Makers of mass spectrometers and small process chambers need a high-vacuum pump that bolts straight to the chamber and runs from the instrument's own supply. Their benches have no cooling water and no room for a separate controller. The product is an air-cooled turbomolecular pump with its drive electronics built in. A backing pump does the rough pumping.

It pumps air, nitrogen and argon, never corrosive gas. Instruments mount it upright, sideways or upside down. It runs day and night. If the rotor seizes at full speed, the casing must stay closed and bolted to the chamber.

The chamber has an ISO-F DN 160 port with a centring ring. Its eight M10 holes lie on a 200 mm circle, at 45° in each quarter and 10° to each side of the long axis. Two frame rails, 30 mm deep and 200 mm apart, run along that axis beside the port. The backing line is KF25 with a hinged clamp that needs 35 mm all round its axis. Control plugs are 9-way and 15-way D-sub; power comes on a round four-pin M16 plug.

| Need | Target or limit |
|---|---|
| Volume | 1,500 a year |
| Works cost | at most €2,600 |
| Nitrogen pumping speed | at least 600 l/s |
| Ultimate pressure | 5 × 10⁻⁸ mbar or lower |
| Backing pressure tolerated | 5 mbar |
| Supply | 48 V DC, at most 360 W |
| Time to full speed | at most 8 minutes |
| Room air | 10 to 30 °C |
| Inlet flange bake | 70 °C |
| Envelope, caps off | 325 × 325 mm, 340 mm high |
| Mass | at most 22 kg |
| Running time between overhauls | at least 4 years |

The designer's answer:

**What the inlet and the backing line demand**

1. **Tip speed.** Nitrogen molecules move at about 470 m/s at room temperature, so the blades must come close to that. With tips at 74 mm radius and 48,000 rpm (800 Hz), the tip speed is 2π × 800 × 0.074 = 372 m/s. At 36,000 rpm it would be only 279 m/s.

2. **Inlet area.** The first row is open from 37 to 74 mm radius, or 0.0129 m². Gas arrives at a quarter of its mean speed, so 0.0129 × 117 = 1.5 m³/s reaches the blades. The target needs 40% of it to be caught. Long blades at 40° are chosen for that. Lower rows flatten to 16° and shorten from 10 to 4.5 mm, for compression.

3. **Blades above, drag discs below.** Blades alone are the simple choice. But at 5 mbar a molecule travels only about 0.013 mm between collisions, and blades no longer work. Eight blade rows therefore feed three drag stages. Smooth discs turn 0.5 mm from stators with spiral grooves, 8 mm wide and 3.5 mm deep, on both faces.

**Holding a fast rotor without filling the height**

4. **Upper bearing inside the rotor.** A spindle wholly below the rotor would add about 72 mm and make the pump 379 mm high. A hollow rotor over a bearing column keeps it to 307 mm. A bearing above the rotor would obstruct the inlet and put grease on the clean side.

5. **Greased ball bearings.** Magnetic bearings need no grease, but their sensors and amplifiers work against the cost limit. Hybrid ceramic 6001 and 6002 bearings, rated at 60,000 rpm, suit both speed and price. A 70 N wave spring preloads them against an estimated 31 N of rotor weight, whichever way up the pump hangs.

6. **Rubber mounts.** Each bearing support floats on O-rings, with 0.1 mm of travel sideways and 0.15 mm endways before metal meets. The rotor can then turn about its own centre of mass.

7. **Rotor and shaft.** The rotor is 7075-T6. Its hoop stress is estimated at 210 MPa, which would leave 6061 (yield about 275 MPa) little margin when hot. The shaft is 17-4PH and sits 0.02 mm tight in a 22 mm bore. An 80 K rise opens that bore by 22 × 12 × 10⁻⁶ × 80 = 0.021 mm against the steel, so the seat alone would let go. A steel ring, shrunk over the rotor's thin nose, squeezes it onto the shaft and grips harder when warm.

**Turning it without a shaft seal**

8. **Motor in the vacuum.** An outside motor needs a seal rubbing on a 14.8 mm shaft at 37 m/s. With the motor inside, every seal is static and only five pins cross the wall. A samarium-cobalt magnet in a titanium sleeve runs 1 mm inside a six-slot core of 0.2 mm electrical steel.

9. **Drive in the foot.** The board sits in a bay under the vacuum floor and comes out from below. It draws 320 W during run-up, or 6.7 A at 48 V.

**Casing: light, cool and strong in a crash**

10. **Aluminium 6061.** Up to the shroud's collar, the housing's 10 mm wall alone holds 844 cm³. In stainless steel it would add 4.4 kg and take the pump past 22 kg.

11. **Ring fins and a fan.** The fins give about 0.26 m². In still air, at 6 W/m²K, 100 W of loss would heat them by 64 K. A 92 mm fan moving an estimated 48 m³/h warms the air by only about 6 K.

12. **An off-centre shroud.** A drum centred on the pump would have to clear the fan's corners, 46 mm to the side and 159 mm back, and be 337 mm wide, over the limit. Shifting it 28 mm to the rear makes room for the fan at 292 mm.

13. **Crash joint.** Eight M8 bolts of class 12.9 join housing and base. They shear at 8 × 36.6 mm² × 730 MPa × 0.094 m = 20 kN m. A seizure is estimated at up to 8 kN m.

14. **Ports.** The flange is 225 mm across and 180 mm over two flats, which pass the rails. Open slots match the chamber's holes. The KF25 axis lies 37.5 mm below the shroud, so the clamp closes.

**How 1,500 a year are made**

- Housing, base, column, spacers: turned, then milled where needed. The fin gaps are 8 mm or wider, for a grooving blade.
- Rotor: turned, then five-axis milled from the side, and balanced.
- Shaft: turned, broached and ground, with steps that fall one way.
- Bladed stators: stamped. At 21,000 halves a year, in three patterns, progressive dies cost less than milling.
- Drag stators: milled on both faces.
- Motor core: stamped sheets, bonded and ground.
- Shroud: two ABS mouldings with 3 mm walls and 0.5° draft.
- Panel and bottom cover: laser-cut 5052 sheet.
- Bearing supports, covers, rings, nut, outlet stub and plugs: turned.
- Thermal pad and insulating sheet: die-cut.
- Bought: bearings, magnet, wave spring, feedthrough, fan, sockets, O-rings and screws.

**Order of assembly**

1. Press the key pins into the base, shrink in the wound motor, and fit the feedthrough.
2. Screw on the column; add the upper support, its cover and the spring.
3. Build and balance the spindle on the bench. Remove its nut and lower bearing, then lower it in.
4. From below, fit the shim, lower support, bearing, nut, thrust ring and cover. Choose the shim so that the discs run within 0.05 mm of midway.
5. Fit the housing seal to the base. Slide the stator halves in from the side and drop the spacers over the rotor, from the bottom up.
6. Fit the other seals and the housing, bolt up, add the ports and test for leaks.
7. Fit the shroud with its fan, then panel, board and bottom cover. Cap the ports.

**Check against the brief**

- Volume: processes chosen for 1,500 a year.
- Cost: not costed; it must be, against €2,600, before release. Ball bearings, stamped stators and turned fins serve it.
- Pumping speed: to be tested; estimate 700 l/s.
- Ultimate pressure: to be tested; estimate 1 × 10⁻⁸ mbar.
- Backing pressure: to be tested; estimate 6 mbar.
- Supply: 48 V and 320 W specified, limit 360 W; the drive's circuit, not in the model yet, must hold it.
- Run-up: to be tested; estimate six minutes.
- Room air, bake and cooling: to be tested. The motor core keeps about 0.05 mm of its fit at 80 °C, or 0.01 mm at the worst tolerances.
- Envelope: met, 292 × 283 × 307 mm over the fan screws, within 325 × 325 × 340 mm.
- Mass: met, 19.2 kg calculated, limit 22 kg.
- Any attitude: preload exceeds the estimated weight; to be tested.
- Time between overhauls: not shown. Upside down, the 6001 carries 101 N: (5,400 / 1.8 / 101)³ = 26,200 million turns, a basic life of 9,100 h, not 35,000. The 6002, at 70 N whichever way up, reaches about 26,000 h. Unless their maker proves more, grease included, the preload must fall and the 6001 give way to a stronger bearing; less preload alone is not enough, as it must still exceed the rotor's weight.
- Seized rotor: to be tested. The housing bolts have margin on the estimate. The wall and the chamber's bolts, whose class the buyer must give, are still to be worked out.
- Chamber, rails, clamp and plugs: met. Slots on 200 mm, flange 180 mm (rails 200 mm apart), shroud 50 mm down (rails 30 mm), clamp room 37.5 mm (35 mm), all three sockets.

**Trade-offs I accept**

- Run-up crosses critical speeds estimated near 100, 270 and 540 to 660 Hz. The last is not far below running speed, so the damping there must be worked out.
- Heat, spin and float leave an estimated 0.1 mm of the 0.5 mm drag gap. The shim's 0.05 mm and ±0.02 mm a face may close it; if the stack, once added up, does, the gap must grow.
- The rotor may reach 120 °C only briefly, because 7075 creeps there. The drive needs a gas-load limit, lower for argon, that nobody has calculated yet.
- The slot angles suit this chamber, not every ISO-F port.
- Some cooling air escapes through the narrow gaps between the shroud and the housing's foot and collar.
- Changing the upper bearing means taking down the stator stack and rebalancing.

design.py (build123d, millimetres) builds the pieces and their assembly, and ends with product, the parts list, where each made piece names the folder of its shop programs. Its other words: bodies: what moves as one, the first standing still; joins: how the copies of a body hold; joints: a tree, each at 0 in the pose drawn; loose: taken away before the rest moves; order: each copy with the way it comes from, and how far; show: about six seconds of the product at work; along: threaded on before the wire is fixed; in_place: wound, tied or threaded where it sits; yearly: how many are made in a year; spec: the ratings, loads, sizes and flows of such a product; harnesses: wires and cables with their ends, holds and runs, cut to length; tolerances: datums, sizes and fits that matter, by piece. Part 1 of 2:

FILE: design.py
"""Air-cooled turbomolecular pump with a built-in 48 V drive: DN 160 inlet, KF25 outlet, 48,000 rpm."""
import math
from itertools import accumulate

from build123d import *


UP = (Align.CENTER, Align.CENTER, Align.MIN)
DOWN = (Align.CENTER, Align.CENTER, Align.MAX)
FLIP = Rot(180, 0, 0)
PITCH = {3: 0.5, 4: 0.7, 5: 0.8, 8: 1.25, 10: 0.75, 12: 1.5, 24: 1.5}
PLAY, WIDE_PLAY = 0.02, 0.05  # a side: at close registers and bonded seats, and at the large registers
LEAD = 0.5  # lead-in chamfers
CORD, GLAND_DEPTH, GLAND_W = 2, 1.5, 2.7  # small O-rings, squeezed by a quarter
BIG_CORD, BIG_DEPTH, BIG_W = 3, 2.25, 4  # housing seal, bypass seal and stack spring, likewise

# Base: z = 0 is the floor, the panel faces its -y and the outlet its -x
BASE_AT = Rot(0, 0, -30)
BASE_R, BASE_H = 103, 94
FLAT_Y, FLAT_H = 72, 40
SPIGOT_TOP, DECK_Z, SEAL_Z = 121, 110, 101  # the spigot, the exhaust room in it, and its seal
KEY_D, KEY_NOTCH, KEY_L, KEY_DEPTH, KEY_HOLES = 3, 3.6, 40, 7, [(-77.5, 0), (77.5, 0)]  # ISO 8752 pins that key the drag stators
BAY_W, BAY_BACK, BAY_H, BAY_CORNER = 126, 62, 37, 12  # electronics bay
FLOOR_T, FLOOR_W, FLOOR_L, FLOOR_Y = 2, 152, 116, 8  # rebate for the bottom cover
FLOOR_HOLES, FLOOR_HOLE_D, FLOOR_SINK = [(x, y) for x in (-69, 69) for y in (-38, 50)], 4, 6.8
BOLT_R, BOLTS, BOLT_SEAT, BOLT_D, BOLT_WAY_D, BOLT_HEAD_D = 94, 8, 56, 8, 9, 14  # housing bolts, from below, sized for a rotor crash
MOUNT_R, MOUNT_PCR = 20.5, 25  # bores of the bearing supports
SHAFT_WAY_R, ROOM_R, ROOM_Z = 13, 28, 60.5  # motor room
WELL_X, WELL_W, WELL_CORNER = 37, 34, 11  # takes the slack of the motor's leads
FEED_X, FEED_D, FEED_L, FEED_SCREWS = 43, 16, 12, 32  # feedthrough
DUCT_R, DUCT_D, GAS_WAY_D = 65.5, 18, 6  # exhaust and vent drillings
PORT_SEAT = 101  # spot faces of the side ports
OUTLET_Z, OUTLET_BORE = 53, 19
VENT_ANGLE, VENT_Z, PURGE_ANGLE, PURGE_Z, GLAND_Z = 45, 58, 135, 63, 24  # at the back
EARTH_ANGLE, EARTH_Z, EARTH_SPOT, EARTH_SEAT = 300, 58, 15, 102

# Housing: z = 0 is its foot
HOUSING_H, FOOT_H = 213, 45
FLANGE_R, FLANGE_FLATS, FLANGE_T = 112.5, 180, 18  # ISO-F 160 with two flats and open slots
SLOT_PCR, SLOT_W, SLOT_PAIR_ANGLE = 100, 11, 10
RECESS_R, RECESS_DEPTH, INLET_R = 76.5, 4.5, 75  # takes an ISO 160 centring ring
NECK_R, NECK_Z, CONE_R = 83, 183, 88
FIN_R, FIN_ROOT, FIN_T, FIN_PITCH, FINS, FIN_Z = 106, 90, 2.75, 10.75, 9, 54.25
COLLAR_Z, COLLAR_TOP = 151, 158  # carries the shroud
STACK_R = 80  # bore that centres the stators
SHROUD_SCREW_ANGLES = (45, 90, 135)  # and the same on the front half

# Pumping stages, from the bottom up
TIP_R, BLADE_ROOT_T, BLADE_TIP_T, BLADE_EDGE = 74, 1.2, 0.8, 0.3  # 372 m/s at the tips, which clear the bore by 1
DISC_R, DISC_T, DRAG_HUB_R, DRAG_GAP, DRAG_STAGES = 71, 3, 41, 0.5, 3
DRAG_T, DRAG_EYE_R, GROOVE_W, GROOVE_DEPTH = 9, 46, 8, 3.5
GROOVES, SPIRAL_R, SPIRAL_OFFSET = 12, 57, 24  # each groove is an arc about a point off the axis
SHEET_T, SPOKE_W, SLIT_W, BEND_R, BEND_K = 0.5, 2, 0.8, 0.5, 0.38  # stator sheet
RIM_R, WINDOW_R, SPLIT, BLADE_GAP = STACK_R - 0.1, 73.5, 0.05, 1.2
SKIRT_R, SKIRT_H, NEST_H = 78.5, 2.5, 3  # each spacer's skirt closes round a stator row and the ring below
NEST_R, SPIGOT_R = SKIRT_R - WIDE_PLAY, STACK_R - WIDE_PLAY
LIP_R, LIP_H, BYPASS_Z = 76.2, 1.7, 6  # the top spacer keeps the stack ring; the bottom one seals the gap behind the stack
STATORS = {"fine": (50, 15, 19), "middle": (42, 15, 28), "coarse": (36, 15, 38)}  # rotor hub radius, blades a half, angle
SPACERS = {"bottom": 15.5, "short": 11, "middle": 15.5, "tall": 19.5, "top": 6}  # heights
STATOR_KINDS = ["fine"] * 3 + ["middle"] * 2 + ["coarse"] * 2
SPACER_KINDS = ["bottom"] + ["short"] * 3 + ["middle"] * 2 + ["tall", "top"]
ROWS = [(24, 16, 4.5, 56), (24, 16, 4.5, 56), (30, 20, 4.5, 54), (30, 20, 4.5, 52),  # blades, angle, height, root radius
        (28, 25, 7, 46), (30, 30, 7, 43), (28, 35, 9, 38),
        (22, 40, 10, 37)]
DRAG_PITCH = DRAG_T + DISC_T + 2 * DRAG_GAP
DRAG_Z = [SPIGOT_TOP + k * DRAG_PITCH for k in range(DRAG_STAGES)]
SPACER_Z = list(accumulate((SPACERS[k] + SHEET_T for k in SPACER_KINDS[:-1]), initial=DRAG_Z[-1] + DRAG_PITCH))
STATOR_Z = [z - SHEET_T for z in SPACER_Z[1:]]
STACK_TOP = SPACER_Z[-1] + SPACERS["top"]

# Rotor: z = 0 is the underside of its lowest disc
ROTOR_Z = DRAG_Z[0] - DRAG_GAP - DISC_T
ROTOR_H = 164.5
ROW_TOPS = [z - BLADE_GAP - ROTOR_Z for z in STATOR_Z] + [ROTOR_H]
CROWN_R, CROWN_H, CROWN_BORE_R, CUP_R, CUP_Z = 35, 1, 28, 19, 132.5
BALANCE_R = 31.5
BALANCE_ANGLES = [group + step for group in range(0, 360, 90) for step in (-12, 0, 12)]
BELL_R, BELL_H, BELL_CORNER, BELL_RIM = 30.5, 90, 2, 4.5  # the rim stiffens the bell's mouth, and is cut to balance the bare rotor
SEAT_R, SEAT_SHRINK = 11, 0.01  # fits are given a side; the shaft drops into the rotor at 100 C
NOSE_R, NOSE_Z, NOSE_SHRINK, HOOP_R, HOOP_H = 14, 67, 0.025, 20, 21  # a steel ring squeezes the nose onto the shaft, harder when hot

# Spindle
LOWER_BEARING, UPPER_BEARING = (12, 28, 8), (15, 32, 9)  # bore, outside, width: the 6001 locates the rotor, the 6002 slides
BALL_R = 2.4
SHAFT_Z, LOWER_Z, UPPER_Z = 37, 47.5, 169  # heights of the shaft's end and the bearings
SHAFT_R, SHOULDER_R, HEAD_R, HEAD_T = 7.4, 9, 17.5, 5
HEX_FLATS, HEX_DEPTH = 4, 5  # a key holds the shaft while its nut is turned
NUT_D, NUT_R, NUT_H, NUT_BOSS_R, NUT_PILOT, TRIM_PCR, TRIM_DEPTH = 10, 11, 10, 8, 3, 8, 4
SHIM_R, SHIM_T = 9, 0.5  # DIN 988, picked at assembly so that the drag discs run within 0.05 of midway
CARRIER_R, CARRIER_BORE_R, CARRIER_FIT, CARRIER_HEAD_R, CARRIER_HEAD_H = 7.5, 6.25, 0.01, 10, 12  # a puller grips its head
WAVE_RADII, WAVE_T, WAVE_H = (13.2, 15.8), 0.5, 1.6  # the wave spring is 2.4 high when free
SUPPORT_LIP, SUPPORT_MOUTH, FLOAT, END_FLOAT = 2.5, 1, 0.1, 0.15  # each support floats on rubber, sideways and endways
DAMPER_DEPTH, END_RING_R, SPIGOT_H = 1.6, 17.5, 6  # damping rings are squeezed by a fifth, the lowest by its cover's spigot
CORE_R, CORE_BORE_R, CORE_Z, CORE_H, CORE_SHRINK = 30, 13, 69, 25, 0.045  # 80 C takes 0.021 of the fit
SLOTS, COIL_PCR, COIL_D, COIL_END, COIL_R = 6, 19.5, 10, 7, 26
MAGNET_R, SLEEVE_R, SLEEVE_SHRINK = 11, 12, 0.015
COLUMN_R, COLUMN_FOOT_R, COLUMN_FOOT_T, COLUMN_PCR, COVER_T = 29, 55, 5, 47, 4
COLUMN_Z = DECK_Z - COLUMN_FOOT_T
COLUMN_H = UPPER_Z + UPPER_BEARING[2] + END_FLOAT - COLUMN_Z
SHIM_Z = LOWER_Z + LOWER_BEARING[2]
CARRIER_Z = SHIM_Z + SHIM_T
CARRIER_H = CORE_Z + CORE_H + CARRIER_HEAD_H - CARRIER_Z
MOUNT_TOP, MOUNT_FLOOR = SHIM_Z + SUPPORT_LIP + END_FLOAT, UPPER_Z - WAVE_H - SUPPORT_LIP - END_FLOAT  # shoulders in base and column

# Outlet stub (KF25) and plugs: z = 0 is the face that seats on the base
KF_R, KF_RIM, KF_RECESS_R, KF_RECESS, KF_TAPER = 20, 3, 13.1, 2.5, 15
STUB_L, CAP_GRIP = 29, 0.2  # both caps are sprung by this much a side
STUB_THREAD, STUB_THREAD_L, STUB_TUBE_R, STUB_COLLAR_R, STUB_COLLAR_T, STUB_FLATS = 24, 16, 12.5, 17.5, 6, 32
VENT_D, PURGE_D, PLUG_L, PLUG_HEAD_T, PLUG_RIM = 8, 12, 16, 8, 4.5
PORTS = {"outlet": (180, OUTLET_Z, STUB_THREAD, 36, OUTLET_BORE, 56),  # angle, height, thread, spot face, bore, radius at which the bore ends
         "vent": (VENT_ANGLE, VENT_Z, VENT_D, 18, 5, DUCT_R), "purge": (PURGE_ANGLE, PURGE_Z, PURGE_D, 22, 8, 25),
         "gland": (90, GLAND_Z, 12, 22, 8, BAY_BACK - 1)}

# Shroud: a drum that stands off-centre; its origin is the middle of its underside
SHROUD_R, SHROUD_H, SHROUD_Y, SHROUD_Z, SHROUD_EDGE, WALL, DRAFT = 146, 166, 28, 90.5, 12, 3, 0.5
NECK_HOLE_R, BASE_HOLE_R = 91, 107
VENTS_Z, VENTS_L, VENT_W, SIDE_VENT_L, SIDE_VENT_W, SIDE_VENT_X = 99.5, 109, 9.5, 49, 4.5, 11
LAP_X, LAP_W, LAP_L, LAP_T = 118, 16, 16, 4.2  # tongues of the rear half
FAN_Y, FAN_Z, GRILLE_W, GRILLE_PITCH, GRILLE_SLOTS = 134, 95, 5, 8, 11
LEAD_HOLE, LEAD_HOLE_D = (72, 97), 12  # passes the fan's plug
FAN_S, FAN_T, FAN_P, FAN_FLANGE, FAN_BORE, FAN_HUB = 92, 25, 82.5, 4, 88.2, 37

# Panel (x across, y up) and drive board
PANEL_W, PANEL_H, PANEL_T = 144, 39, 1.5
PANEL_HOLES = [(x, y) for x in (-67.5, 67.5) for y in (5, 32.5)]
BOARD_TOP, BOARD_T, BOARD_W, BOARD_FRONT, BOARD_BACK = 7, 1.6, 123, -71.5, 60.5
BOARD_HOLES = [(x, y) for x in (-48, 48) for y in (-40, 47)]
PAD_AT, PAD_SIZE = (11, 37), (64, 24, 4)  # thermal pad under the bridge
FILM_T, FILM_WINDOW = 0.25, (PAD_SIZE[0] + 1, PAD_SIZE[1] + 1)  # insulates the bottom cover from the board's pins
POWER_XY, POWER_D, POWER_FLANGE_R = (-49, 22), 16, 9.25  # clears a micro-USB plug 8.5 thick
USB_XY, LAMP_XY, CLIP_XY = (-49, BOARD_TOP + 1.25), (-37.5, BOARD_TOP + 0.25), (5, 26)
LAMP_BACK, LAMP_LEAD, LAMP_PITCH = 1.8, 3.8, 2.54
LAMP_PINS = [(LAMP_XY[0] + side * LAMP_PITCH / 2, LAMP_BACK + LAMP_LEAD - FLAT_Y) for side in (-1, 1)]
JACK_D, JACK_PITCH, POST_H, POST_SOCKET = 2.85, 0.635, 4.8, 4  # 4-40 UNC, as on D-sub hoods
FAN_SOCKET_X, FAN_SOCKET_W, FAN_SOCKET_H, FAN_SOCKET_OUT = -29, 5.4, 9.6, 3.5
DSUB_Y = BOARD_TOP + 6.25
DSUB_PIN_Y, FAN_PIN_Y = 10.9 - FLAT_Y, 13.9 - FAN_SOCKET_OUT - FLAT_Y  # pin 1 of each on the board
DSUBS = {9: (-5.5, 25, 16.3), 15: (35.5, 33.3, 24.6)}  # IEC 60807-3: place, screw centres, shell width


def turned(points):
    """The half section through (r, z) points; a third number rounds that corner."""
    with BuildSketch(Plane.XZ) as half:
        Polygon(*[p[:2] for p in points], align=None)
        for r, z, radius in (p for p in points if len(p) == 3):
            fillet(half.vertices().sort_by_distance((r, z, 0))[0], radius)
    return half.sketch


def drill(d, depth):
    Cylinder(d / 2, depth, align=DOWN, mode=Mode.SUBTRACT)


def tap(d, depth):
    drill(d, depth)
    drill(d - PITCH[d], depth + 3 * PITCH[d])


def polar(r, angle):
    return r * math.cos(math.radians(angle)), r * math.sin(math.radians(angle))


def circle_of(r, count):
    return [polar(r, 360 * (k + 0.5) / count) for k in range(count)]


def radial(angle, r, z):
    """A place on a cylinder's side, with z pointing outward."""
    return Rot(0, 0, angle) * Pos(r, 0, z) * Rot(0, 90, 0)


def thread_root(d):
    return d / 2 - 0.7 * PITCH[d]


def grooved(r, root, spans):
    return [p for z0, z1 in spans for p in ((r, z0), (root, z0), (root, z1), (r, z1))]


BOLT_HOLES = circle_of(BOLT_R, BOLTS)
FOOT_HOLES = [tuple((BASE_AT * Pos(p)).position)[:2] for p in BOLT_HOLES]
COVER_HOLES = circle_of(MOUNT_PCR, 4)
COLUMN_HOLES = circle_of(COLUMN_PCR, 4)
FEED_HOLES = [(FEED_X, side * FEED_SCREWS / 2) for side in (-1, 1)]
COLLAR_HOLES = [polar(SLOT_PCR, side * angle) for side in (-1, 1) for angle in SHROUD_SCREW_ANGLES]
TAP_DEPTH = {3: 8, 4: 6, 5: 13, 8: 19}
PORT_DEPTH = 19

FLANGE_Z = HOUSING_H - FLANGE_T
FIN_GAPS = list(zip([FOOT_H] + [FIN_Z + FIN_T + k * FIN_PITCH for k in range(FINS)],
                    [FIN_Z + k * FIN_PITCH for k in range(FINS)] + [COLLAR_Z]))
NECK = [(FIN_R, COLLAR_TOP), (CONE_R, COLLAR_TOP, 2), (NECK_R, NECK_Z), (NECK_R, FLANGE_Z, 2), (FLANGE_R, FLANGE_Z)]
STACK_BORE = [(STACK_R + 1, 0), (STACK_R, 3), (STACK_R, STACK_TOP + BIG_DEPTH - BASE_H), (INLET_R, STACK_TOP + BIG_DEPTH - BASE_H)]
INLET_BORE = [(RECESS_R + LEAD, HOUSING_H), (RECESS_R, HOUSING_H - LEAD), (RECESS_R, HOUSING_H - RECESS_DEPTH), (INLET_R, HOUSING_H - RECESS_DEPTH)]


def flange_outline():
    with BuildSketch() as outline:
        Circle(FLANGE_R)
        Rectangle(2 * FLANGE_R + 2, FLANGE_FLATS, mode=Mode.INTERSECT)
        reach = FLANGE_R - SLOT_PCR + SLOT_W
        with PolarLocations(SLOT_PCR + reach / 2, 4, 45):
            SlotCenterToCenter(reach, SLOT_W, mode=Mode.SUBTRACT)
        x, y = polar(SLOT_PCR, SLOT_PAIR_ANGLE)
        with GridLocations(2 * x + reach, 2 * y, 2, 2):
            SlotCenterToCenter(reach, SLOT_W, mode=Mode.SUBTRACT)
        fillet([v for v in outline.vertices() if math.hypot(v.X, v.Y) > FLANGE_R - 1 and abs(v.Y) > 1], 1)
    return outline.sketch


def make_housing():
    with BuildPart() as housing:
        revolve(turned([(FIN_R, 0), *grooved(FIN_R, FIN_ROOT, FIN_GAPS), *NECK[:-1], (NECK_R + 4, FLANGE_Z),
                        (NECK_R + 4, HOUSING_H), *INLET_BORE, *STACK_BORE[::-1]]))
        with BuildSketch(Plane.XY.offset(FLANGE_Z)):
            add(flange_outline())
            Circle(NECK_R, mode=Mode.SUBTRACT)
        extrude(amount=FLANGE_T)
        with Locations([Pos(p) * FLIP for p in FOOT_HOLES]):
            tap(BOLT_D, TAP_DEPTH[BOLT_D])
        with Locations([(*p, COLLAR_TOP) for p in COLLAR_HOLES]):
            drill(5, COLLAR_TOP - COLLAR_Z)
    return housing.part


BASE_SPIGOT = [(SPIGOT_R - 0.3, SPIGOT_TOP), (SPIGOT_R, SPIGOT_TOP - 1), (SPIGOT_R, BASE_H), (BASE_R, BASE_H)]
SEAL_GROOVE = [(SEAL_Z - BIG_W / 2, SEAL_Z + BIG_W / 2)]
MOTOR_BORE = [(INLET_R, SPIGOT_TOP), (INLET_R, DECK_Z), (COLUMN_FOOT_R + LEAD, DECK_Z), (COLUMN_FOOT_R, DECK_Z - LEAD), (COLUMN_FOOT_R, COLUMN_Z),
              (CORE_R + LEAD, COLUMN_Z), (CORE_R, COLUMN_Z - LEAD), (CORE_R, CORE_Z), (ROOM_R, CORE_Z), (ROOM_R, ROOM_Z), (SHAFT_WAY_R, ROOM_Z)]
DECK_WAYS = [(180, OUTLET_Z, DUCT_D), (VENT_ANGLE, VENT_Z - 4, GAS_WAY_D)]  # angle, lower end, diameter
LOWER_BORE = [(MOUNT_R + LEAD, 0), (MOUNT_R + LEAD, BAY_H), (MOUNT_R, BAY_H + 1), (MOUNT_R, MOUNT_TOP), (SHAFT_WAY_R, MOUNT_TOP)]


def bay_outline():
    with BuildSketch() as outline, Locations((0, (BAY_BACK - BASE_R) / 2)):
        RectangleRounded(BAY_W, BAY_BACK + BASE_R, BAY_CORNER)
    return outline.sketch


def rebate_outline():
    with BuildSketch() as outline, Locations((0, FLOOR_Y)):
        RectangleRounded(FLOOR_W, FLOOR_L, BAY_CORNER)
    return outline.sketch


def well_outline():
    with BuildSketch() as outline, Locations((WELL_X, 0)):
        RectangleRounded(WELL_W, WELL_W, WELL_CORNER)
    return outline.sketch


def make_base():
    with BuildPart() as base:
        revolve(turned([(BASE_R - LEAD, 0), (BASE_R, LEAD), *BASE_SPIGOT[::-1], *MOTOR_BORE, *LOWER_BORE[::-1]]))
        revolve(turned(grooved(STACK_R, STACK_R - BIG_DEPTH, SEAL_GROOVE)), mode=Mode.SUBTRACT)
        revolve(turned(grooved(ROOM_R, CORE_R + LEAD, [(CORE_Z, CORE_Z + RELIEF_W)])), mode=Mode.SUBTRACT)
        with Locations((0, -FLAT_Y - BASE_R / 2)):
            Box(2 * BASE_R, BASE_R, FLAT_H, align=UP, mode=Mode.SUBTRACT)
        extrude(bay_outline(), BAY_H, mode=Mode.SUBTRACT)
        extrude(rebate_outline(), FLOOR_T, mode=Mode.SUBTRACT)
        with BuildSketch(Plane.XY.offset(ROOM_Z)):
            add(well_outline())
        extrude(amount=COLUMN_Z - ROOM_Z, mode=Mode.SUBTRACT)
        with Locations(Pos(FEED_X, 0, BAY_H) * FLIP):
            drill(FEED_D, ROOM_Z - BAY_H)
            drill(FEED_D + 3 * CORD, GLAND_DEPTH)
        with Locations([Pos(p) * FLIP for p in BOLT_HOLES]):
            drill(BOLT_HEAD_D, BOLT_SEAT)
            drill(BOLT_WAY_D, BASE_H)
        with Locations([Pos(*p, BAY_H) * FLIP for p in COVER_HOLES + FEED_HOLES + BOARD_HOLES]
                       + [Pos(*p, FLOOR_T) * FLIP for p in FLOOR_HOLES] + [Pos(x, -FLAT_Y, z) * Rot(90, 0, 0) for x, z in PANEL_HOLES]):
            tap(3, TAP_DEPTH[3])
        with Locations([Pos(*p, COLUMN_Z) for p in COLUMN_HOLES] + [radial(EARTH_ANGLE, EARTH_SEAT, EARTH_Z)]):
            tap(5, TAP_DEPTH[5])
        with Locations(radial(EARTH_ANGLE, BASE_R, EARTH_Z)):
            drill(EARTH_SPOT, BASE_R - EARTH_SEAT)
        with Locations([(*p, SPIGOT_TOP) for p in KEY_HOLES]):
            drill(KEY_D, KEY_DEPTH + 1)
        for name, (angle, z, d, spot, bore, end) in PORTS.items():
            with Locations(radial(angle, PORT_SEAT, z)):
                Cylinder(spot / 2, BASE_R - PORT_SEAT, align=UP, mode=Mode.SUBTRACT)
                tap(d, PORT_DEPTH)
                drill(bore, PORT_SEAT - end)
                if name != "gland":
                    drill(d + 3 * CORD, GLAND_DEPTH)
        for angle, z, d in DECK_WAYS:
            with Locations((*polar(DUCT_R, angle), DECK_Z)):
                drill(d, DECK_Z - z)
    return base.part


DISC_GAPS = [(DISC_T + k * DRAG_PITCH, (k + 1) * DRAG_PITCH) for k in range(DRAG_STAGES)]
ROW_GAPS = list(zip([DISC_GAPS[-1][1] + DISC_T] + ROW_TOPS, [top - row[2] for top, row in zip(ROW_TOPS, ROWS)]))
HUB_RADII = [STATORS[kind][0] for kind in STATOR_KINDS[:1] + STATOR_KINDS]
DISC_FOOT = [(DRAG_HUB_R, -BELL_RIM), (DRAG_HUB_R, 0, 1), (DISC_R, 0)]
BELL = [(BELL_R, -BELL_RIM), (BELL_R, BELL_H, BELL_CORNER), (NOSE_R + NOSE_SHRINK, BELL_H, BELL_CORNER), (NOSE_R + NOSE_SHRINK, NOSE_Z), (SEAT_R, NOSE_Z)]
CUP = [(CROWN_BORE_R, ROTOR_H + CROWN_H), (CROWN_BORE_R, ROTOR_H), (CUP_R, ROTOR_H, 2), (CUP_R, CUP_Z), (SEAT_R + 1, CUP_Z), (SEAT_R, CUP_Z - 1)]


def rotor_blade(angle, height, root):
    """A straight blade along x that flares into the hub; its upper edge leads, anticlockwise from the inlet."""
    level, lean = polar(1, angle)
    sections = ((root - 2, BLADE_ROOT_T + 4 * lean), (root + 1.5, BLADE_ROOT_T), (TIP_R + 1, BLADE_TIP_T))
    edge = [(x, ((height - 2 * BLADE_EDGE) * level + t) / lean / 2) for x, t in sections]
    with BuildPart() as blade:
        for x, t in sections:
            with BuildSketch(Plane.YZ.offset(x)):
                Rectangle(3 * height / lean, t, rotation=angle)
        loft(ruled=True)
        with BuildSketch(Plane.XY.offset(-height / 2)):
            Polygon(*[(x, -y) for x, y in edge], *edge[::-1], align=None)
        extrude(amount=height, mode=Mode.INTERSECT)
        Cylinder(TIP_R, 2 * height, rotation=(0, 0, 180), mode=Mode.INTERSECT)
    return blade.part


def make_rotor():
    hub = [*DISC_FOOT, *grooved(DISC_R, DRAG_HUB_R, DISC_GAPS), (DISC_R, ROW_GAPS[0][0])]
    for r, (z0, z1), (*_, root), top in zip(HUB_RADII, ROW_GAPS, ROWS, ROW_TOPS):
        hub += [(r, z0), (r, z1), (root, z1), (root, top)]
    with BuildPart() as rotor:
        revolve(turned([*hub, (CROWN_R, ROTOR_H), (CROWN_R, ROTOR_H + CROWN_H), *CUP, *BELL[::-1]]))
        with Locations([(*polar(BALANCE_R, angle), ROTOR_H + CROWN_H) for angle in BALANCE_ANGLES]):
            tap(4, TAP_DEPTH[4])
        for (count, angle, height, root), top in zip(ROWS, ROW_TOPS):
            blade = rotor_blade(angle, height, root)
            with Locations((0, 0, top - height / 2)), PolarLocations(0, count):
                add(blade)
    return rotor.part


def stator_window(kind, inset=0):
    """The opening beside the spoke that lies along x; inset by a slit, it is the blade before bending."""
    hub_r, count, _ = STATORS[kind]
    step = math.pi / count
    x0, x1 = hub_r + 3.5 + inset, WINDOW_R - inset
    return [(x0, -SPOKE_W / 2), *[(x, SPOKE_W / 2 / math.cos(step) - x * math.tan(step) + inset) for x in (x0, x1)], (x1, -SPOKE_W / 2)]


def bend_length(kind):
    return math.radians(STATORS[kind][2]) * (BEND_R + BEND_K * SHEET_T)


def half_ring(outer, inner):
    with BuildSketch() as half:
        Circle(outer)
        Circle(inner, mode=Mode.SUBTRACT)
        split(bisect_by=Plane.ZX.offset(SPLIT))
    return half.sketch


def make_stator(kind):
    """Half a stator row: each blade is cut free on three sides and bent up from its spoke, against the rotor's lean."""
    hub_r, count, angle = STATORS[kind]
    (x0, root), (_, y0), (x1, y1), _ = stator_window(kind, SLIT_W)
    hinge = Axis((0, root, SHEET_T + BEND_R), (-1, 0, 0))
    with BuildPart() as blade:
        with BuildSketch(Plane.XZ.offset(-root)), Locations(((x0 + x1) / 2, SHEET_T / 2)):
            Rectangle(x1 - x0, SHEET_T)
        revolve(axis=hinge, revolution_arc=angle)
        with BuildSketch(Pos(hinge.position) * Rot(-angle, 0, 0) * Pos(-hinge.position)):
            Polygon((x0, root), (x0, y0 + bend_length(kind)), (x1, y1 + bend_length(kind)), (x1, root), align=None)
        extrude(amount=SHEET_T)
    spokes = [Rot(0, 0, 180 * (k + 1) / count) for k in range(count)]
    with BuildPart() as stator:
        with BuildSketch():
            add(half_ring(NEST_R, hub_r + 1))
            with Locations(spokes):
                Polygon(*stator_window(kind), align=None, mode=Mode.SUBTRACT)
        extrude(amount=SHEET_T)
        with Locations(spokes):
            add(blade.part)
    return stator.part


def spiral_point(r):
    """Where the middle of a drag groove crosses radius r; it runs inward with the rotor."""
    x = (r ** 2 - SPIRAL_R ** 2 + SPIRAL_OFFSET ** 2) / (2 * SPIRAL_OFFSET)
    return x, math.sqrt(r ** 2 - x ** 2)


SPIRAL_ENDS = spiral_point(INLET_R - GROOVE_W / 2 - 0.5), spiral_point(DRAG_EYE_R - GROOVE_W / 2 - 0.5)


def make_drag_stator():
    with BuildSketch() as grooves:
        Circle(INLET_R)
        Circle(INLET_R - GROOVE_W, mode=Mode.SUBTRACT)
        with BuildLine(mode=Mode.PRIVATE):
            middle = RadiusArc(*SPIRAL_ENDS, -SPIRAL_R)
        with PolarLocations(0, GROOVES):
            SlotArc(middle, GROOVE_W)
    with BuildPart() as stator:
        extrude(half_ring(RIM_R, DRAG_EYE_R), DRAG_T)
        extrude(half_ring(RIM_R, INLET_R), DRAG_PITCH - NEST_H)
        extrude(half_ring(NEST_R, INLET_R), DRAG_PITCH)
        with BuildSketch(Pos(0, 0, DRAG_T), Rot(0, 180, 0)):  # inward on top, outward beneath
            add(grooves.sketch)
        extrude(amount=-GROOVE_DEPTH, mode=Mode.SUBTRACT)
        with Locations(KEY_HOLES):
            Hole(KEY_NOTCH / 2)
    return stator.part


def make_ring(outer, inner, height):
    with BuildPart() as ring:
        Cylinder(outer, height, align=UP)
        Hole(inner)
    return ring.part


SKIRT = [(SKIRT_R + LEAD, -SKIRT_H), (SKIRT_R, LEAD - SKIRT_H), (SKIRT_R, 0), (INLET_R, 0)]
BYPASS_GROOVE = [(BYPASS_Z - BIG_W / 2, BYPASS_Z + BIG_W / 2)]


def spacer_spigot(kind):
    """Radius, foot and top of the step that centres the next spacer, or the stack ring."""
    height = SPACERS[kind]
    return (LIP_R, height, height + LIP_H) if kind == "top" else (NEST_R, height - NEST_H, height)


def make_spacer(kind):
    r, foot, top = spacer_spigot(kind)
    with BuildPart() as spacer:
        revolve(turned([*SKIRT[::-1], (RIM_R, -SKIRT_H), (RIM_R, foot), (r, foot), (r, top), (INLET_R, top)]))
        if kind == "bottom":
            revolve(turned(grooved(STACK_R, STACK_R - BIG_DEPTH, BYPASS_GROOVE)), mode=Mode.SUBTRACT)
    return spacer.part


SHAFT_STEPS = [(r, z - SHAFT_Z) for r, z in (  # radius and start of each step, from the lower end
    (NUT_D / 2, SHAFT_Z), (LOWER_BEARING[0] / 2, LOWER_Z - NUT_PILOT + LEAD),
    (CARRIER_BORE_R - CARRIER_FIT / 2, CARRIER_Z + LEAD), (CARRIER_BORE_R + CARRIER_FIT, CORE_Z + CORE_H + 2),  # tight only under the carrier's head
    (SHAFT_R, CARRIER_Z + CARRIER_H), (UPPER_BEARING[0] / 2, UPPER_Z - LEAD), (SHOULDER_R, UPPER_Z + UPPER_BEARING[2]),
    (SEAT_R + SEAT_SHRINK, ROTOR_Z + NOSE_Z - LEAD), (HEAD_R, ROTOR_Z + CUP_Z))]
SHAFT_L, THREAD_L = SHAFT_STEPS[-1][1] + HEAD_T, SHAFT_STEPS[1][1]
GROUND_STEPS = (1, 2, 3, 5, 7)
RELIEF_W, CENTRE_R, HEX_CENTRE_R = 2, 1.75, 2.75


def shaft_profile(steps=SHAFT_STEPS):
    ends, below = [z for _, z in steps[1:]] + [SHAFT_L], [0] + [r for r, _ in steps]
    return list(dict.fromkeys(p for (r, z0), z1, last in zip(steps, ends, below) for p in ((max(r - LEAD, last), z0), (r, z0 + LEAD), (r, z1))))


def make_shaft():
    cone = 1 / math.tan(math.radians(30))
    with BuildPart() as shaft:
        revolve(turned([(0, cone * HEX_CENTRE_R), (HEX_CENTRE_R, 0), *shaft_profile(), (CENTRE_R, SHAFT_L), (0, SHAFT_L - cone * CENTRE_R)]))
        revolve(turned(grooved(NUT_D / 2, thread_root(NUT_D), [(THREAD_L - RELIEF_W, THREAD_L)])), mode=Mode.SUBTRACT)
        with Locations(FLIP):
            drill(HEX_FLATS, HEX_DEPTH + 2)
        with BuildSketch():
            RegularPolygon(HEX_FLATS / 2, 6, major_radius=False)
        extrude(amount=HEX_DEPTH, mode=Mode.SUBTRACT)
    return shaft.part


NUT_OUTSIDE = [(NUT_BOSS_R, 0), (NUT_BOSS_R, 1), (NUT_R, 1)]
NUT_BORE = [(LOWER_BEARING[0] / 2 + 0.005, z) for z in (0, NUT_PILOT)]
TRIM_HOLES = circle_of(TRIM_PCR, 6)


def make_shaft_nut():
    """Centred on the journal; its tapped holes take a pin spanner, and are the spindle's lower balancing plane."""
    with BuildPart() as nut:
        revolve(turned([*NUT_OUTSIDE, (NUT_R, NUT_H), (NUT_D / 2, NUT_H), (NUT_D / 2, NUT_PILOT), *NUT_BORE[::-1]]))
        with Locations([(*p, NUT_H) for p in TRIM_HOLES]):
            tap(3, TRIM_DEPTH)
    return nut.part


CARRIER_OUTSIDE = [(CARRIER_R - 0.2, 0), (CARRIER_R - PLAY, LEAD), *[(r, CARRIER_H - CARRIER_HEAD_H) for r in (CARRIER_R - PLAY, CARRIER_HEAD_R)]]


def make_magnet_carrier():
    """Takes the nut's load past the magnet, and comes off with it when the upper bearing is changed."""
    with BuildPart() as carrier:
        revolve(turned([(CARRIER_BORE_R, 0), *CARRIER_OUTSIDE, (CARRIER_HEAD_R, CARRIER_H), (CARRIER_BORE_R, CARRIER_H)]))
    return carrier.part


SLEEVE = (SLEEVE_R, MAGNET_R - SLEEVE_SHRINK, CORE_H - 1)  # keeps the magnet in compression
HOOP = (HOOP_R, NOSE_R, HOOP_H)


def hoop_mouth(inner, height):
    return [(inner + 0.3, height), (inner, height - 1)]


def make_hoop(outer, inner, height):
    """A ring that is shrunk on, lead-in first."""
    with BuildPart() as hoop:
        revolve(turned([(inner, 0), (outer, 0), (outer, height), *hoop_mouth(inner, height)]))
    return hoop.part


def make_shrink_ring():
    return make_hoop(*HOOP)


def make_magnet_sleeve():
    return make_hoop(*SLEEVE)


def make_motor_core():
    with BuildPart() as core:
        with BuildSketch():
            Circle(CORE_R + CORE_SHRINK)
            Circle(CORE_BORE_R, mode=Mode.SUBTRACT)
            with PolarLocations(COIL_PCR, SLOTS):
                Circle(COIL_D / 2, mode=Mode.SUBTRACT)
            with PolarLocations(CORE_BORE_R, SLOTS):
                Rectangle(6, 2, mode=Mode.SUBTRACT)
        extrude(amount=CORE_H)
    return core.part


def make_motor_winding():
    with BuildPart() as winding:  # the three coils' envelope
        with PolarLocations(COIL_PCR, SLOTS):
            Cylinder(COIL_D / 2 - 0.1, CORE_H, align=UP)
        with BuildSketch(Plane.XY.offset(-COIL_END), Plane.XY.offset(CORE_H)):
            Circle(COIL_R)
            Circle(CORE_BORE_R + 1, mode=Mode.SUBTRACT)
        extrude(amount=COIL_END)
    return winding.part


SUPPORTS = {"lower": (LOWER_BEARING[1] / 2 + 0.005, SUPPORT_LIP + LOWER_BEARING[2] + SUPPORT_MOUTH),  # radius of the sliding seat, height
            "upper": (UPPER_BEARING[1] / 2 + 0.005, SUPPORT_LIP + WAVE_H + UPPER_BEARING[2])}
DAMPER_Z = {"lower": (6.5,), "upper": (4.2, 8.9)}  # the spindle's critical speeds lie near 100, 270 and 600 Hz, the next over 2000
SUPPORT_R, END_REBATE = MOUNT_R - FLOAT, DAMPER_DEPTH - END_FLOAT


def gland(*heights):
    return [(z - GLAND_W / 2, z + GLAND_W / 2) for z in heights]


def support_bore(kind):
    seat, height = SUPPORTS[kind]
    return [(seat + LEAD, height), (seat, height - LEAD), (seat, SUPPORT_LIP), (seat - 2.5, SUPPORT_LIP), (seat - 2.5, 0)]


def support_rebates(kind):
    """Seats of the end rings; the lower support's second one is on the thrust ring."""
    height = SUPPORTS[kind][1]
    return [(-1, END_REBATE)] + [(height - END_REBATE, height + 1)] * (kind == "upper")


def make_support(kind):
    with BuildPart() as support:
        revolve(turned([(SUPPORT_R, 0), *grooved(SUPPORT_R, MOUNT_R - DAMPER_DEPTH, gland(*DAMPER_Z[kind])), (SUPPORT_R, SUPPORTS[kind][1]), *support_bore(kind)]))
        for span in support_rebates(kind):
            revolve(turned(grooved(MOUNT_R, END_RING_R, [span])), mode=Mode.SUBTRACT)
    return support.part


NUT_ROOM_R, THRUST_H = NUT_R + 1, LOWER_Z - BAY_H - SPIGOT_H - END_FLOAT
THRUST_SPIGOT = [(LOWER_BEARING[1] / 2 - PLAY, 0), *[(r, SUPPORT_MOUTH + 0.3) for r in (LOWER_BEARING[1] / 2 - PLAY, MOUNT_R - LEAD)]]
THRUST_BACK = [(MOUNT_R - LEAD, THRUST_H - END_REBATE), (END_RING_R, THRUST_H - END_REBATE), (END_RING_R, THRUST_H)]


def make_thrust_ring():
    """Holds the lower bearing's outer ring against the lip of its support."""
    with BuildPart() as ring:
        revolve(turned([(NUT_ROOM_R, 0), *THRUST_SPIGOT, *THRUST_BACK, (NUT_ROOM_R, THRUST_H)]))
    return ring.part


COLUMN_OUTSIDE = [(COLUMN_R, COLUMN_H), (COLUMN_R, COLUMN_FOOT_T, 3), (COLUMN_FOOT_R - PLAY, COLUMN_FOOT_T),
                  (COLUMN_FOOT_R - PLAY, LEAD), (COLUMN_FOOT_R - PLAY - LEAD, 0)]
COLUMN_BORE = [(MOUNT_R + LEAD, COLUMN_H), (MOUNT_R, COLUMN_H - 1), (MOUNT_R, MOUNT_FLOOR - COLUMN_Z), (SHAFT_WAY_R, MOUNT_FLOOR - COLUMN_Z), (SHAFT_WAY_R, 0)]


def make_column():
    with BuildPart() as column:
        revolve(turned([*COLUMN_OUTSIDE[::-1], *COLUMN_BORE]))
        with Locations([(*p, COLUMN_FOOT_T) for p in COLUMN_HOLES]):
            drill(5.5, COLUMN_FOOT_T)
        with Locations([(*p, COLUMN_H) for p in COVER_HOLES]):
            tap(3, TAP_DEPTH[3])
    return column.part


COVER_EYE_R = UPPER_BEARING[1] / 2 + LEAD  # the spindle lifts out through it, with its upper bearing


def make_upper_cover():
    with BuildPart() as cover:
        Cylinder(COLUMN_R, COVER_T, align=UP)
        Hole(COVER_EYE_R)
        with Locations(COVER_HOLES):
            Hole(3.4 / 2)
    return cover.part


SPIGOT_SEAL_Z, NUT_ROOM_Z = 3, -1
COVER_SPIGOT = [(MOUNT_R - PLAY - LEAD, SPIGOT_H), (MOUNT_R - PLAY, SPIGOT_H - LEAD), (MOUNT_R - PLAY, 0), (COLUMN_R, 0), (COLUMN_R, -COVER_T)]


def make_lower_cover():
    with BuildPart() as cover:
        revolve(turned([(0, -COVER_T), *COVER_SPIGOT[::-1], (NUT_ROOM_R, SPIGOT_H), (NUT_ROOM_R, NUT_ROOM_Z), (0, NUT_ROOM_Z)]))
        revolve(turned(grooved(MOUNT_R, MOUNT_R - GLAND_DEPTH, gland(SPIGOT_SEAL_Z))), mode=Mode.SUBTRACT)
        with Locations(COVER_HOLES):
            drill(3.4, COVER_T)
    return cover.part


def threaded_end(d, length):
    """A male thread below z = 0, with a chamfer at its tip and a relief under the shoulder."""
    root, relief = thread_root(d), 2 * PITCH[d]
    return [(d / 2 - 1, -length), (d / 2, 1 - length), (d / 2, -relief), (root, -relief), (root, 0)]


KF_BACK = [(STUB_TUBE_R, STUB_L - KF_RIM - (KF_R - STUB_TUBE_R) * math.tan(math.radians(KF_TAPER))), (KF_R, STUB_L - KF_RIM), (KF_R, STUB_L)]
KF_BORE = [(KF_RECESS_R, STUB_L), (KF_RECESS_R, STUB_L - KF_RECESS), (OUTLET_BORE / 2, STUB_L - KF_RECESS), (OUTLET_BORE / 2, -STUB_THREAD_L)]


def make_outlet_stub():
    with BuildPart() as stub:
        revolve(turned([*threaded_end(STUB_THREAD, STUB_THREAD_L), (STUB_COLLAR_R, 0), (STUB_COLLAR_R, STUB_COLLAR_T),
                        (STUB_TUBE_R, STUB_COLLAR_T), *KF_BACK, *KF_BORE]))
        with GridLocations(STUB_FLATS + 4, 0, 2, 1):
            Box(4, STUB_FLATS, STUB_COLLAR_T, align=UP, mode=Mode.SUBTRACT)
    return stub.part


def make_plug(d):
    """A knurled screw that shuts the vent or the purge port."""
    r = d / 2 + PLUG_RIM
    with BuildPart() as plug:
        revolve(turned([(0, -PLUG_L), *threaded_end(d, PLUG_L), (r, 0), (r, PLUG_HEAD_T), (0, PLUG_HEAD_T)]))
    return plug.part


def drum(inset, side):
    """The solid front (side -1) or rear (side 1) half of the shroud, inset from its skin; both ends lean in for draft."""
    slope = SHROUD_R * math.tan(math.radians(DRAFT))
    with BuildPart() as body:
        with BuildSketch() as plan:
            Circle(SHROUD_R - inset)
            if side > 0:
                split(bisect_by=Plane.XZ.offset(inset - FAN_Y))
                fillet(plan.vertices().group_by(Axis.Y)[-1], 30 - inset)
            split(bisect_by=Plane((0, 0, 0), z_dir=(0, side, 0)))
        extrude(amount=SHROUD_H)
        with BuildSketch(Plane.YZ):
            Polygon((0, inset), (side * SHROUD_R * 2, inset + 2 * slope), (side * SHROUD_R * 2, SHROUD_H - inset - 2 * slope), (0, SHROUD_H - inset), align=None)
        extrude(amount=SHROUD_R + 1, both=True, mode=Mode.INTERSECT)
        fillet([e for e in body.edges() if abs(e.center().Y) > 1 and abs(e.center().Z - SHROUD_H / 2) > 1], SHROUD_EDGE - inset)
    return body.part


SHROUD_AT = Pos(0, SHROUD_Y, SHROUD_Z)
ROOF_HOLES = [(x, y - SHROUD_Y) for x, y in COLLAR_HOLES]
LAP_HOLES = [(side * LAP_X, -LAP_L / 2) for side in (-1, 1)]
LAP_Z, PAD_Z = WALL + PLAY, BASE_H + COLLAR_TOP - SHROUD_Z + PLAY
FAN_AT = Pos(0, FAN_Y - WALL - FAN_T, FAN_Z) * Rot(-90, 0, 0) * Rot(0, 0, 180)
FAN_HOLES = [(x * FAN_P / 2, y * FAN_P / 2) for x in (-1, 1) for y in (-1, 1)]


def draft_at(y):
    return abs(y) * math.tan(math.radians(DRAFT))


def shroud_shell(side):
    """A hollow half with the three pads on which it is screwed to the housing's collar."""
    with BuildPart() as room:
        add(drum(WALL, side))
        for x, y in (p for p in ROOF_HOLES if p[1] * side > 0):
            with BuildSketch(Plane.XZ.offset(6 * side - y)), Locations((x, PAD_Z + draft_at(6) + WALL / 2)):
                Rectangle(10, WALL)
            extrude(amount=-side * SHROUD_R, taper=-DRAFT, mode=Mode.SUBTRACT)
    with BuildPart() as shell:
        add(drum(0, side))
        add(room.part, mode=Mode.SUBTRACT)
        for r, z in ((BASE_HOLE_R, 0), (NECK_HOLE_R, SHROUD_H - SHROUD_EDGE)):
            with BuildSketch(Plane.XY.offset(z)):
                with Locations((0, -SHROUD_Y)):
                    Circle(r)
                if side < 0:
                    Polygon((-r, -SHROUD_Y), (r, -SHROUD_Y), (r + LEAD, 0), (-r - LEAD, 0), align=None)
            extrude(amount=SHROUD_EDGE, mode=Mode.SUBTRACT)
    return shell.part


def shroud_holes(side):
    """Place and diameter of each hole that is drilled after moulding."""
    holes = [(Pos(x, y, SHROUD_H - draft_at(y)), 6) for x, y in ROOF_HOLES if y * side > 0]
    below = [(p, 4.5) for p in LAP_HOLES] if side < 0 else [(p, 5) for p in LAP_HOLES] + [(LEAD_HOLE, LEAD_HOLE_D)]
    return holes + [(Pos(x, y, draft_at(y)) * FLIP, d) for (x, y), d in below]


def make_shroud(side):
    with BuildPart() as shroud:
        add(front_moulding() if side < 0 else rear_moulding())
        for place, d in shroud_holes(side):
            with Locations(place):
                Hole(d / 2, SHROUD_EDGE)
    return shroud.part


def front_moulding():
    with BuildPart() as shroud:
        add(shroud_shell(-1))
        with BuildSketch(Plane.XZ), Locations((0, VENTS_Z)):
            RectangleRounded(VENT_W, VENTS_L, 2)
            with GridLocations(2 * SIDE_VENT_X, VENTS_L - SIDE_VENT_L, 2, 2):
                SlotOverall(SIDE_VENT_L, SIDE_VENT_W, rotation=90)
        extrude(amount=SHROUD_R + 1, mode=Mode.SUBTRACT)
    return shroud.part


def lap_channels():
    """The floor steps up behind each tongue, so that the wall stays even."""
    with BuildPart() as channels:
        with BuildSketch(Plane.XZ), GridLocations(2 * LAP_X, 0, 2, 1):
            Rectangle(LAP_W - 2 * WALL, 2 * LAP_Z)
        extrude(amount=-SHROUD_R, taper=-DRAFT)
    return channels.part


def rear_moulding():
    with BuildPart() as steps:
        with BuildSketch(Plane.XZ), GridLocations(2 * LAP_X, 0, 2, 1):
            Rectangle(LAP_W, 2 * (LAP_Z + LAP_T))
        extrude(amount=-SHROUD_R, taper=-DRAFT)
        add(drum(1, 1), mode=Mode.INTERSECT)
    with BuildPart() as shroud:
        add(shroud_shell(1))
        add(steps.part)
        add(lap_channels(), mode=Mode.SUBTRACT)
        with BuildSketch(Plane.XZ), Locations((0, LAP_Z + LAP_T / 2)), GridLocations(2 * LAP_X, 0, 2, 1):
            Rectangle(LAP_W, LAP_T)
        extrude(amount=LAP_L, taper=DRAFT)
        with BuildSketch(FAN_AT):
            for k in range(GRILLE_SLOTS):
                x = (k - GRILLE_SLOTS // 2) * GRILLE_PITCH
                with Locations((x, 0)):
                    SlotOverall(math.sqrt(FAN_BORE ** 2 - 4 * x ** 2), GRILLE_W, rotation=90)
            with Locations(FAN_HOLES):
                Circle(4.5 / 2)
        extrude(amount=FAN_T + WALL, mode=Mode.SUBTRACT)
    return shroud.part


def d_shape(width, grow=0):
    with BuildSketch() as shape:
        Trapezoid(width + 2 * grow + 0.8, 7.9 + 2 * grow, 80, rotation=180)
        fillet(shape.vertices(), 2.4 + grow)
    return shape.sketch


POST_HOLES = [(x + side * centres / 2, DSUB_Y) for x, centres, _ in DSUBS.values() for side in (-1, 1)]


def make_panel():
    with BuildPart() as panel:
        with BuildSketch():
            RectangleRounded(PANEL_W, PANEL_H, 1, align=(Align.CENTER, Align.MIN))
            for places, d in ((PANEL_HOLES + [CLIP_XY], 3.4), (POST_HOLES, 3), ([LAMP_XY], 3.2), ([POWER_XY], POWER_D + 0.2)):
                with Locations(places):
                    Circle(d / 2, mode=Mode.SUBTRACT)
            for x, _, width in DSUBS.values():
                add(Pos(x, DSUB_Y) * d_shape(width, 1.75), mode=Mode.SUBTRACT)  # passes the plug's shell
            with Locations(USB_XY):
                RectangleRounded(8.5, 3.8, 1.2, mode=Mode.SUBTRACT)
            with Locations((FAN_SOCKET_X, BOARD_TOP + FAN_SOCKET_H / 2)):
                RectangleRounded(FAN_SOCKET_W + 2, FAN_SOCKET_H + 2, 0.8, mode=Mode.SUBTRACT)
                RectangleRounded(4.5, 9.5, 1, align=(Align.CENTER, Align.MIN), mode=Mode.SUBTRACT)  # for the plug's latch
        extrude(amount=PANEL_T)
    return panel.part


def make_bottom_cover():
    with BuildPart() as cover:
        with BuildSketch():
            add([bay_outline(), rebate_outline()])
            offset(amount=-0.4)
            split(bisect_by=Plane.ZX.offset(0.4 - FLAT_Y))
        extrude(amount=FLOOR_T)
        with Locations([Pos(p) * FLIP for p in FLOOR_HOLES]):
            CounterSinkHole(FLOOR_HOLE_D / 2, FLOOR_SINK / 2, counter_sink_angle=90)
    return cover.part


def make_drive_board():
    with BuildPart() as board:
        with BuildSketch() as outline:
            with Locations((0, (BOARD_FRONT + BOARD_BACK) / 2)):
                Rectangle(BOARD_W, BOARD_BACK - BOARD_FRONT)
            chamfer(outline.vertices().group_by(Axis.Y)[-1], 7)
            with Locations((LAMP_XY[0], BOARD_FRONT)):
                RectangleRounded(5, 3, 0.5, mode=Mode.SUBTRACT)
            with Locations(BOARD_HOLES + [(x, DSUB_PIN_Y - 1.42) for x, _ in POST_HOLES]):
                Circle(3.2 / 2, mode=Mode.SUBTRACT)
            for y, d in ((-7.3, 3), (0, 1.8), (5.5, 1.8)):  # the fan socket's peg and pins
                with Locations((FAN_SOCKET_X, FAN_PIN_Y + y)):
                    Circle(d / 2, mode=Mode.SUBTRACT)
            with Locations(LAMP_PINS):
                Circle(0.9 / 2, mode=Mode.SUBTRACT)
        extrude(amount=BOARD_T)
    return board.part


def make_thermal_pad():
    with BuildPart() as pad:
        Box(*PAD_SIZE, align=UP)
    return pad.part

def make_insulating_sheet():
    with BuildPart() as sheet:
        with BuildSketch():
            with Locations((0, (BOARD_FRONT + BOARD_BACK) / 2)):
                RectangleRounded(BOARD_W, BOARD_BACK - BOARD_FRONT, BAY_CORNER)
            with Locations(PAD_AT):
                Rectangle(*FILM_WINDOW, mode=Mode.SUBTRACT)
        extrude(amount=FILM_T)
    return sheet.part


# Bought parts
HEADS = {"ISO4762": {3: (5.5, 3), 5: (8.5, 5), 8: (13, 8)}, "ISO7045": {3: (5.6, 2.4), 4: (8, 3.1), 5: (9.5, 3.7)}}


def make_cap_screw(d, length):
    across, high = HEADS["ISO4762"][d]
    with BuildPart() as screw:
        Cylinder(across / 2, high, align=UP)
        chamfer(screw.edges().sort_by(Axis.Z)[-1], d / 10)
        Cylinder(d / 2, length, align=DOWN)
        with BuildSketch(Plane.XY.offset(high)):
            RegularPolygon(0.41 * d, 6, major_radius=False)
        extrude(amount=-0.55 * d, mode=Mode.SUBTRACT)
    return screw.part


def make_pan_screw(d, length):
    across, high = HEADS["ISO7045"][d]
    with BuildPart() as screw:
        Cylinder(across / 2, high, align=UP)
        fillet(screw.edges().sort_by(Axis.Z)[-1], 0.6 * high)
        Cylinder(d / 2, length, align=DOWN)
        with Locations((0, 0, high)), PolarLocations(0, 2, 45, 180):
            Box(d, d / 5, high / 2, align=DOWN, mode=Mode.SUBTRACT)
    return screw.part


def make_sunk_screw():
    with BuildPart() as screw:
        revolve(turned([(0, -8), (1.5, -8), (1.5, -1.86), (3.36, 0), (0, 0)]))
        with BuildSketch():
            RegularPolygon(1, 6, major_radius=False)
        extrude(amount=-1.3, mode=Mode.SUBTRACT)
    return screw.part


def make_set_screw(d):
    with BuildPart() as screw:
        Cylinder(d / 2, d, align=DOWN)
        with BuildSketch():
            RegularPolygon(d / 4, 6, major_radius=False)
        extrude(amount=-0.4 * d, mode=Mode.SUBTRACT)
    return screw.part


def make_nut(d, flats, height):
    with BuildPart() as nut:
        with BuildSketch():
            RegularPolygon(flats / 2, 6, major_radius=False)
        extrude(amount=height)
        revolve(turned([(d / 2, 0), (flats / 2, 0), (flats / 2 + height, height / 2), (flats / 2, height), (d / 2, height)]), mode=Mode.INTERSECT)
    return nut.part


def make_lock_nut():
    with BuildPart() as nut:
        add(make_nut(4, 7, 3.2))
        revolve(turned([(2, 3.2), (3.3, 3.2), (3.3, 4.5), (2.8, 5), (2, 5)]))
    return nut.part


def make_post(d, flats, height, socket):
    """A hexagon post with a threaded stud below and a socket of the same thread on top."""
    with BuildPart() as post:
        with BuildSketch():
            RegularPolygon(flats / 2, 6, major_radius=False)
        extrude(amount=height)
        Cylinder(d / 2, 6, align=DOWN)
        with Locations((0, 0, height)):
            drill(d, socket)
    return post.part


def make_key_pin():
    with BuildPart() as pin:
        Cylinder(KEY_D / 2, KEY_L, align=UP)
        chamfer(pin.edges().filter_by(GeomType.CIRCLE), 0.3)
        Hole(KEY_D / 2 - 0.6)
        with Locations((0, -KEY_D / 2)):
            Box(0.4, KEY_D, KEY_L, align=UP, mode=Mode.SUBTRACT)
    return pin.part


def make_insert():
    with BuildPart() as insert:
        Cylinder(2.5, 4, align=DOWN)
        Hole(2)
    return insert.part


def make_o_ring(bore, cord=CORD):
    with BuildPart() as ring:
        Torus((bore + cord) / 2, cord / 2)
    return ring.part


def make_bearing_ring(size, inner):
    bore, outside, width = size
    wall = 0.16 * (outside - bore)
    seat, other, corner = (bore / 2, bore / 2 + wall, 0.3) if inner else (outside / 2, outside / 2 - wall, -0.3)
    with BuildPart() as ring:
        revolve(turned([(other, 0), (seat + corner, 0), (seat, 0.3), (seat, width - 0.3), (seat + corner, width), (other, width)]))
        with Locations((0, 0, width / 2)):  # the balls' envelope is drawn as part of the outer ring
            Torus((bore + outside) / 4, BALL_R + 2 * PLAY * inner, mode=Mode.SUBTRACT if inner else Mode.ADD)
    return ring.part


def make_wave_spring():
    rise = (WAVE_H - WAVE_T) / 2
    rims = [Edge.make_spline([(*polar(r, a), rise + polar(rise, 3 * a)[0]) for a in range(0, 360, 10)], periodic=True) for r in WAVE_RADII]
    with BuildPart() as spring:
        extrude(Face.make_surface_from_curves(*rims), amount=WAVE_T, dir=(0, 0, 1))
    return spring.part


PHASE_PINS, SENSOR_PINS = [(-2, y) for y in (-4, 0, 4)], [(3.5, y) for y in (-2, 2)]
PIN_ENDS = (-9, FEED_L + 7)


def make_feedthrough():
    with BuildPart() as feedthrough:
        with BuildSketch():
            SlotOverall(FEED_SCREWS + 10, FEED_D + 9, rotation=90)
            with GridLocations(0, FEED_SCREWS, 1, 2):
                Circle(3.4 / 2, mode=Mode.SUBTRACT)
        extrude(amount=-COVER_T)
        Cylinder(FEED_D / 2 - 0.1, FEED_L, align=UP)
        with Locations([(*p, PIN_ENDS[0]) for p in PHASE_PINS + SENSOR_PINS]):
            Cylinder(0.75, PIN_ENDS[1] - PIN_ENDS[0], align=UP)
    return feedthrough.part


def make_thermistor():
    with BuildPart() as thermistor:
        Box(6, 3, 2, align=UP)
    return thermistor.part


POWER_PINS, POWER_PIN_L = circle_of(3.5, 4), 23


def make_power_shell():
    with BuildPart() as shell:
        r = POWER_D / 2
        revolve(turned([(7, -8), (r, -8), (r, 0), (POWER_FLANGE_R, 0), (POWER_FLANGE_R, 2), (8.75, 2.5), (8.75, 5), (r, 5.5), (r, 12.5), (7.5, 13), (7, 13)]))
    return shell.part


def make_power_insert():
    with BuildPart() as insert:
        with Locations((0, 0, -8)):
            Cylinder(7, 20.5, align=UP)
        with Locations((0, 0, 12.5)):
            drill(13, 7)
        with Locations(POWER_PINS):
            Hole(0.75)
    return insert.part


def make_power_pins():
    with BuildPart() as pins:
        with Locations(POWER_PINS):
            Cylinder(0.75, POWER_PIN_L)
    return pins.part


def make_dsub_shell(ways):
    _, centres, width = DSUBS[ways]
    with BuildPart() as shell:
        with BuildSketch():
            RectangleRounded(centres + 5.8, 12.5, 1)
        extrude(amount=-5)
        with Locations((0, BOARD_TOP - DSUB_Y + 1.25)):
            Box(centres + 5.8, 2.5, 12.5, align=DOWN)
        extrude(d_shape(width), 6.2)
        extrude(d_shape(width, -0.5), 6.2, mode=Mode.SUBTRACT)
        with GridLocations(centres, 0, 2, 1):
            drill(JACK_D, 5)
    return shell.part


def make_dsub_insert(ways):
    with BuildPart() as insert:
        extrude(d_shape(DSUBS[ways][2], -0.5), 6.3)
        for y, count in ((1.42, ways // 2 + 1), (-1.42, ways // 2)):
            with Locations((0, y, 6.3)), GridLocations(2.77, 0, count, 1):
                drill(1.2, 5)
    return insert.part


def make_fan_socket():
    with BuildPart() as socket:
        Box(FAN_SOCKET_W, FAN_SOCKET_H, 12.8, align=DOWN)
        with GridLocations(0, 4.2, 1, 2):
            Box(3.8, 3.8, 9, align=DOWN, mode=Mode.SUBTRACT)
        with BuildSketch(Plane.YZ), Locations((FAN_SOCKET_H / 2, 0)):
            Polygon((0, 0), (0, -3.4), (1.4, -3.4), align=None)  # catch with its lead-in
        extrude(amount=1.7, both=True)
    return socket.part
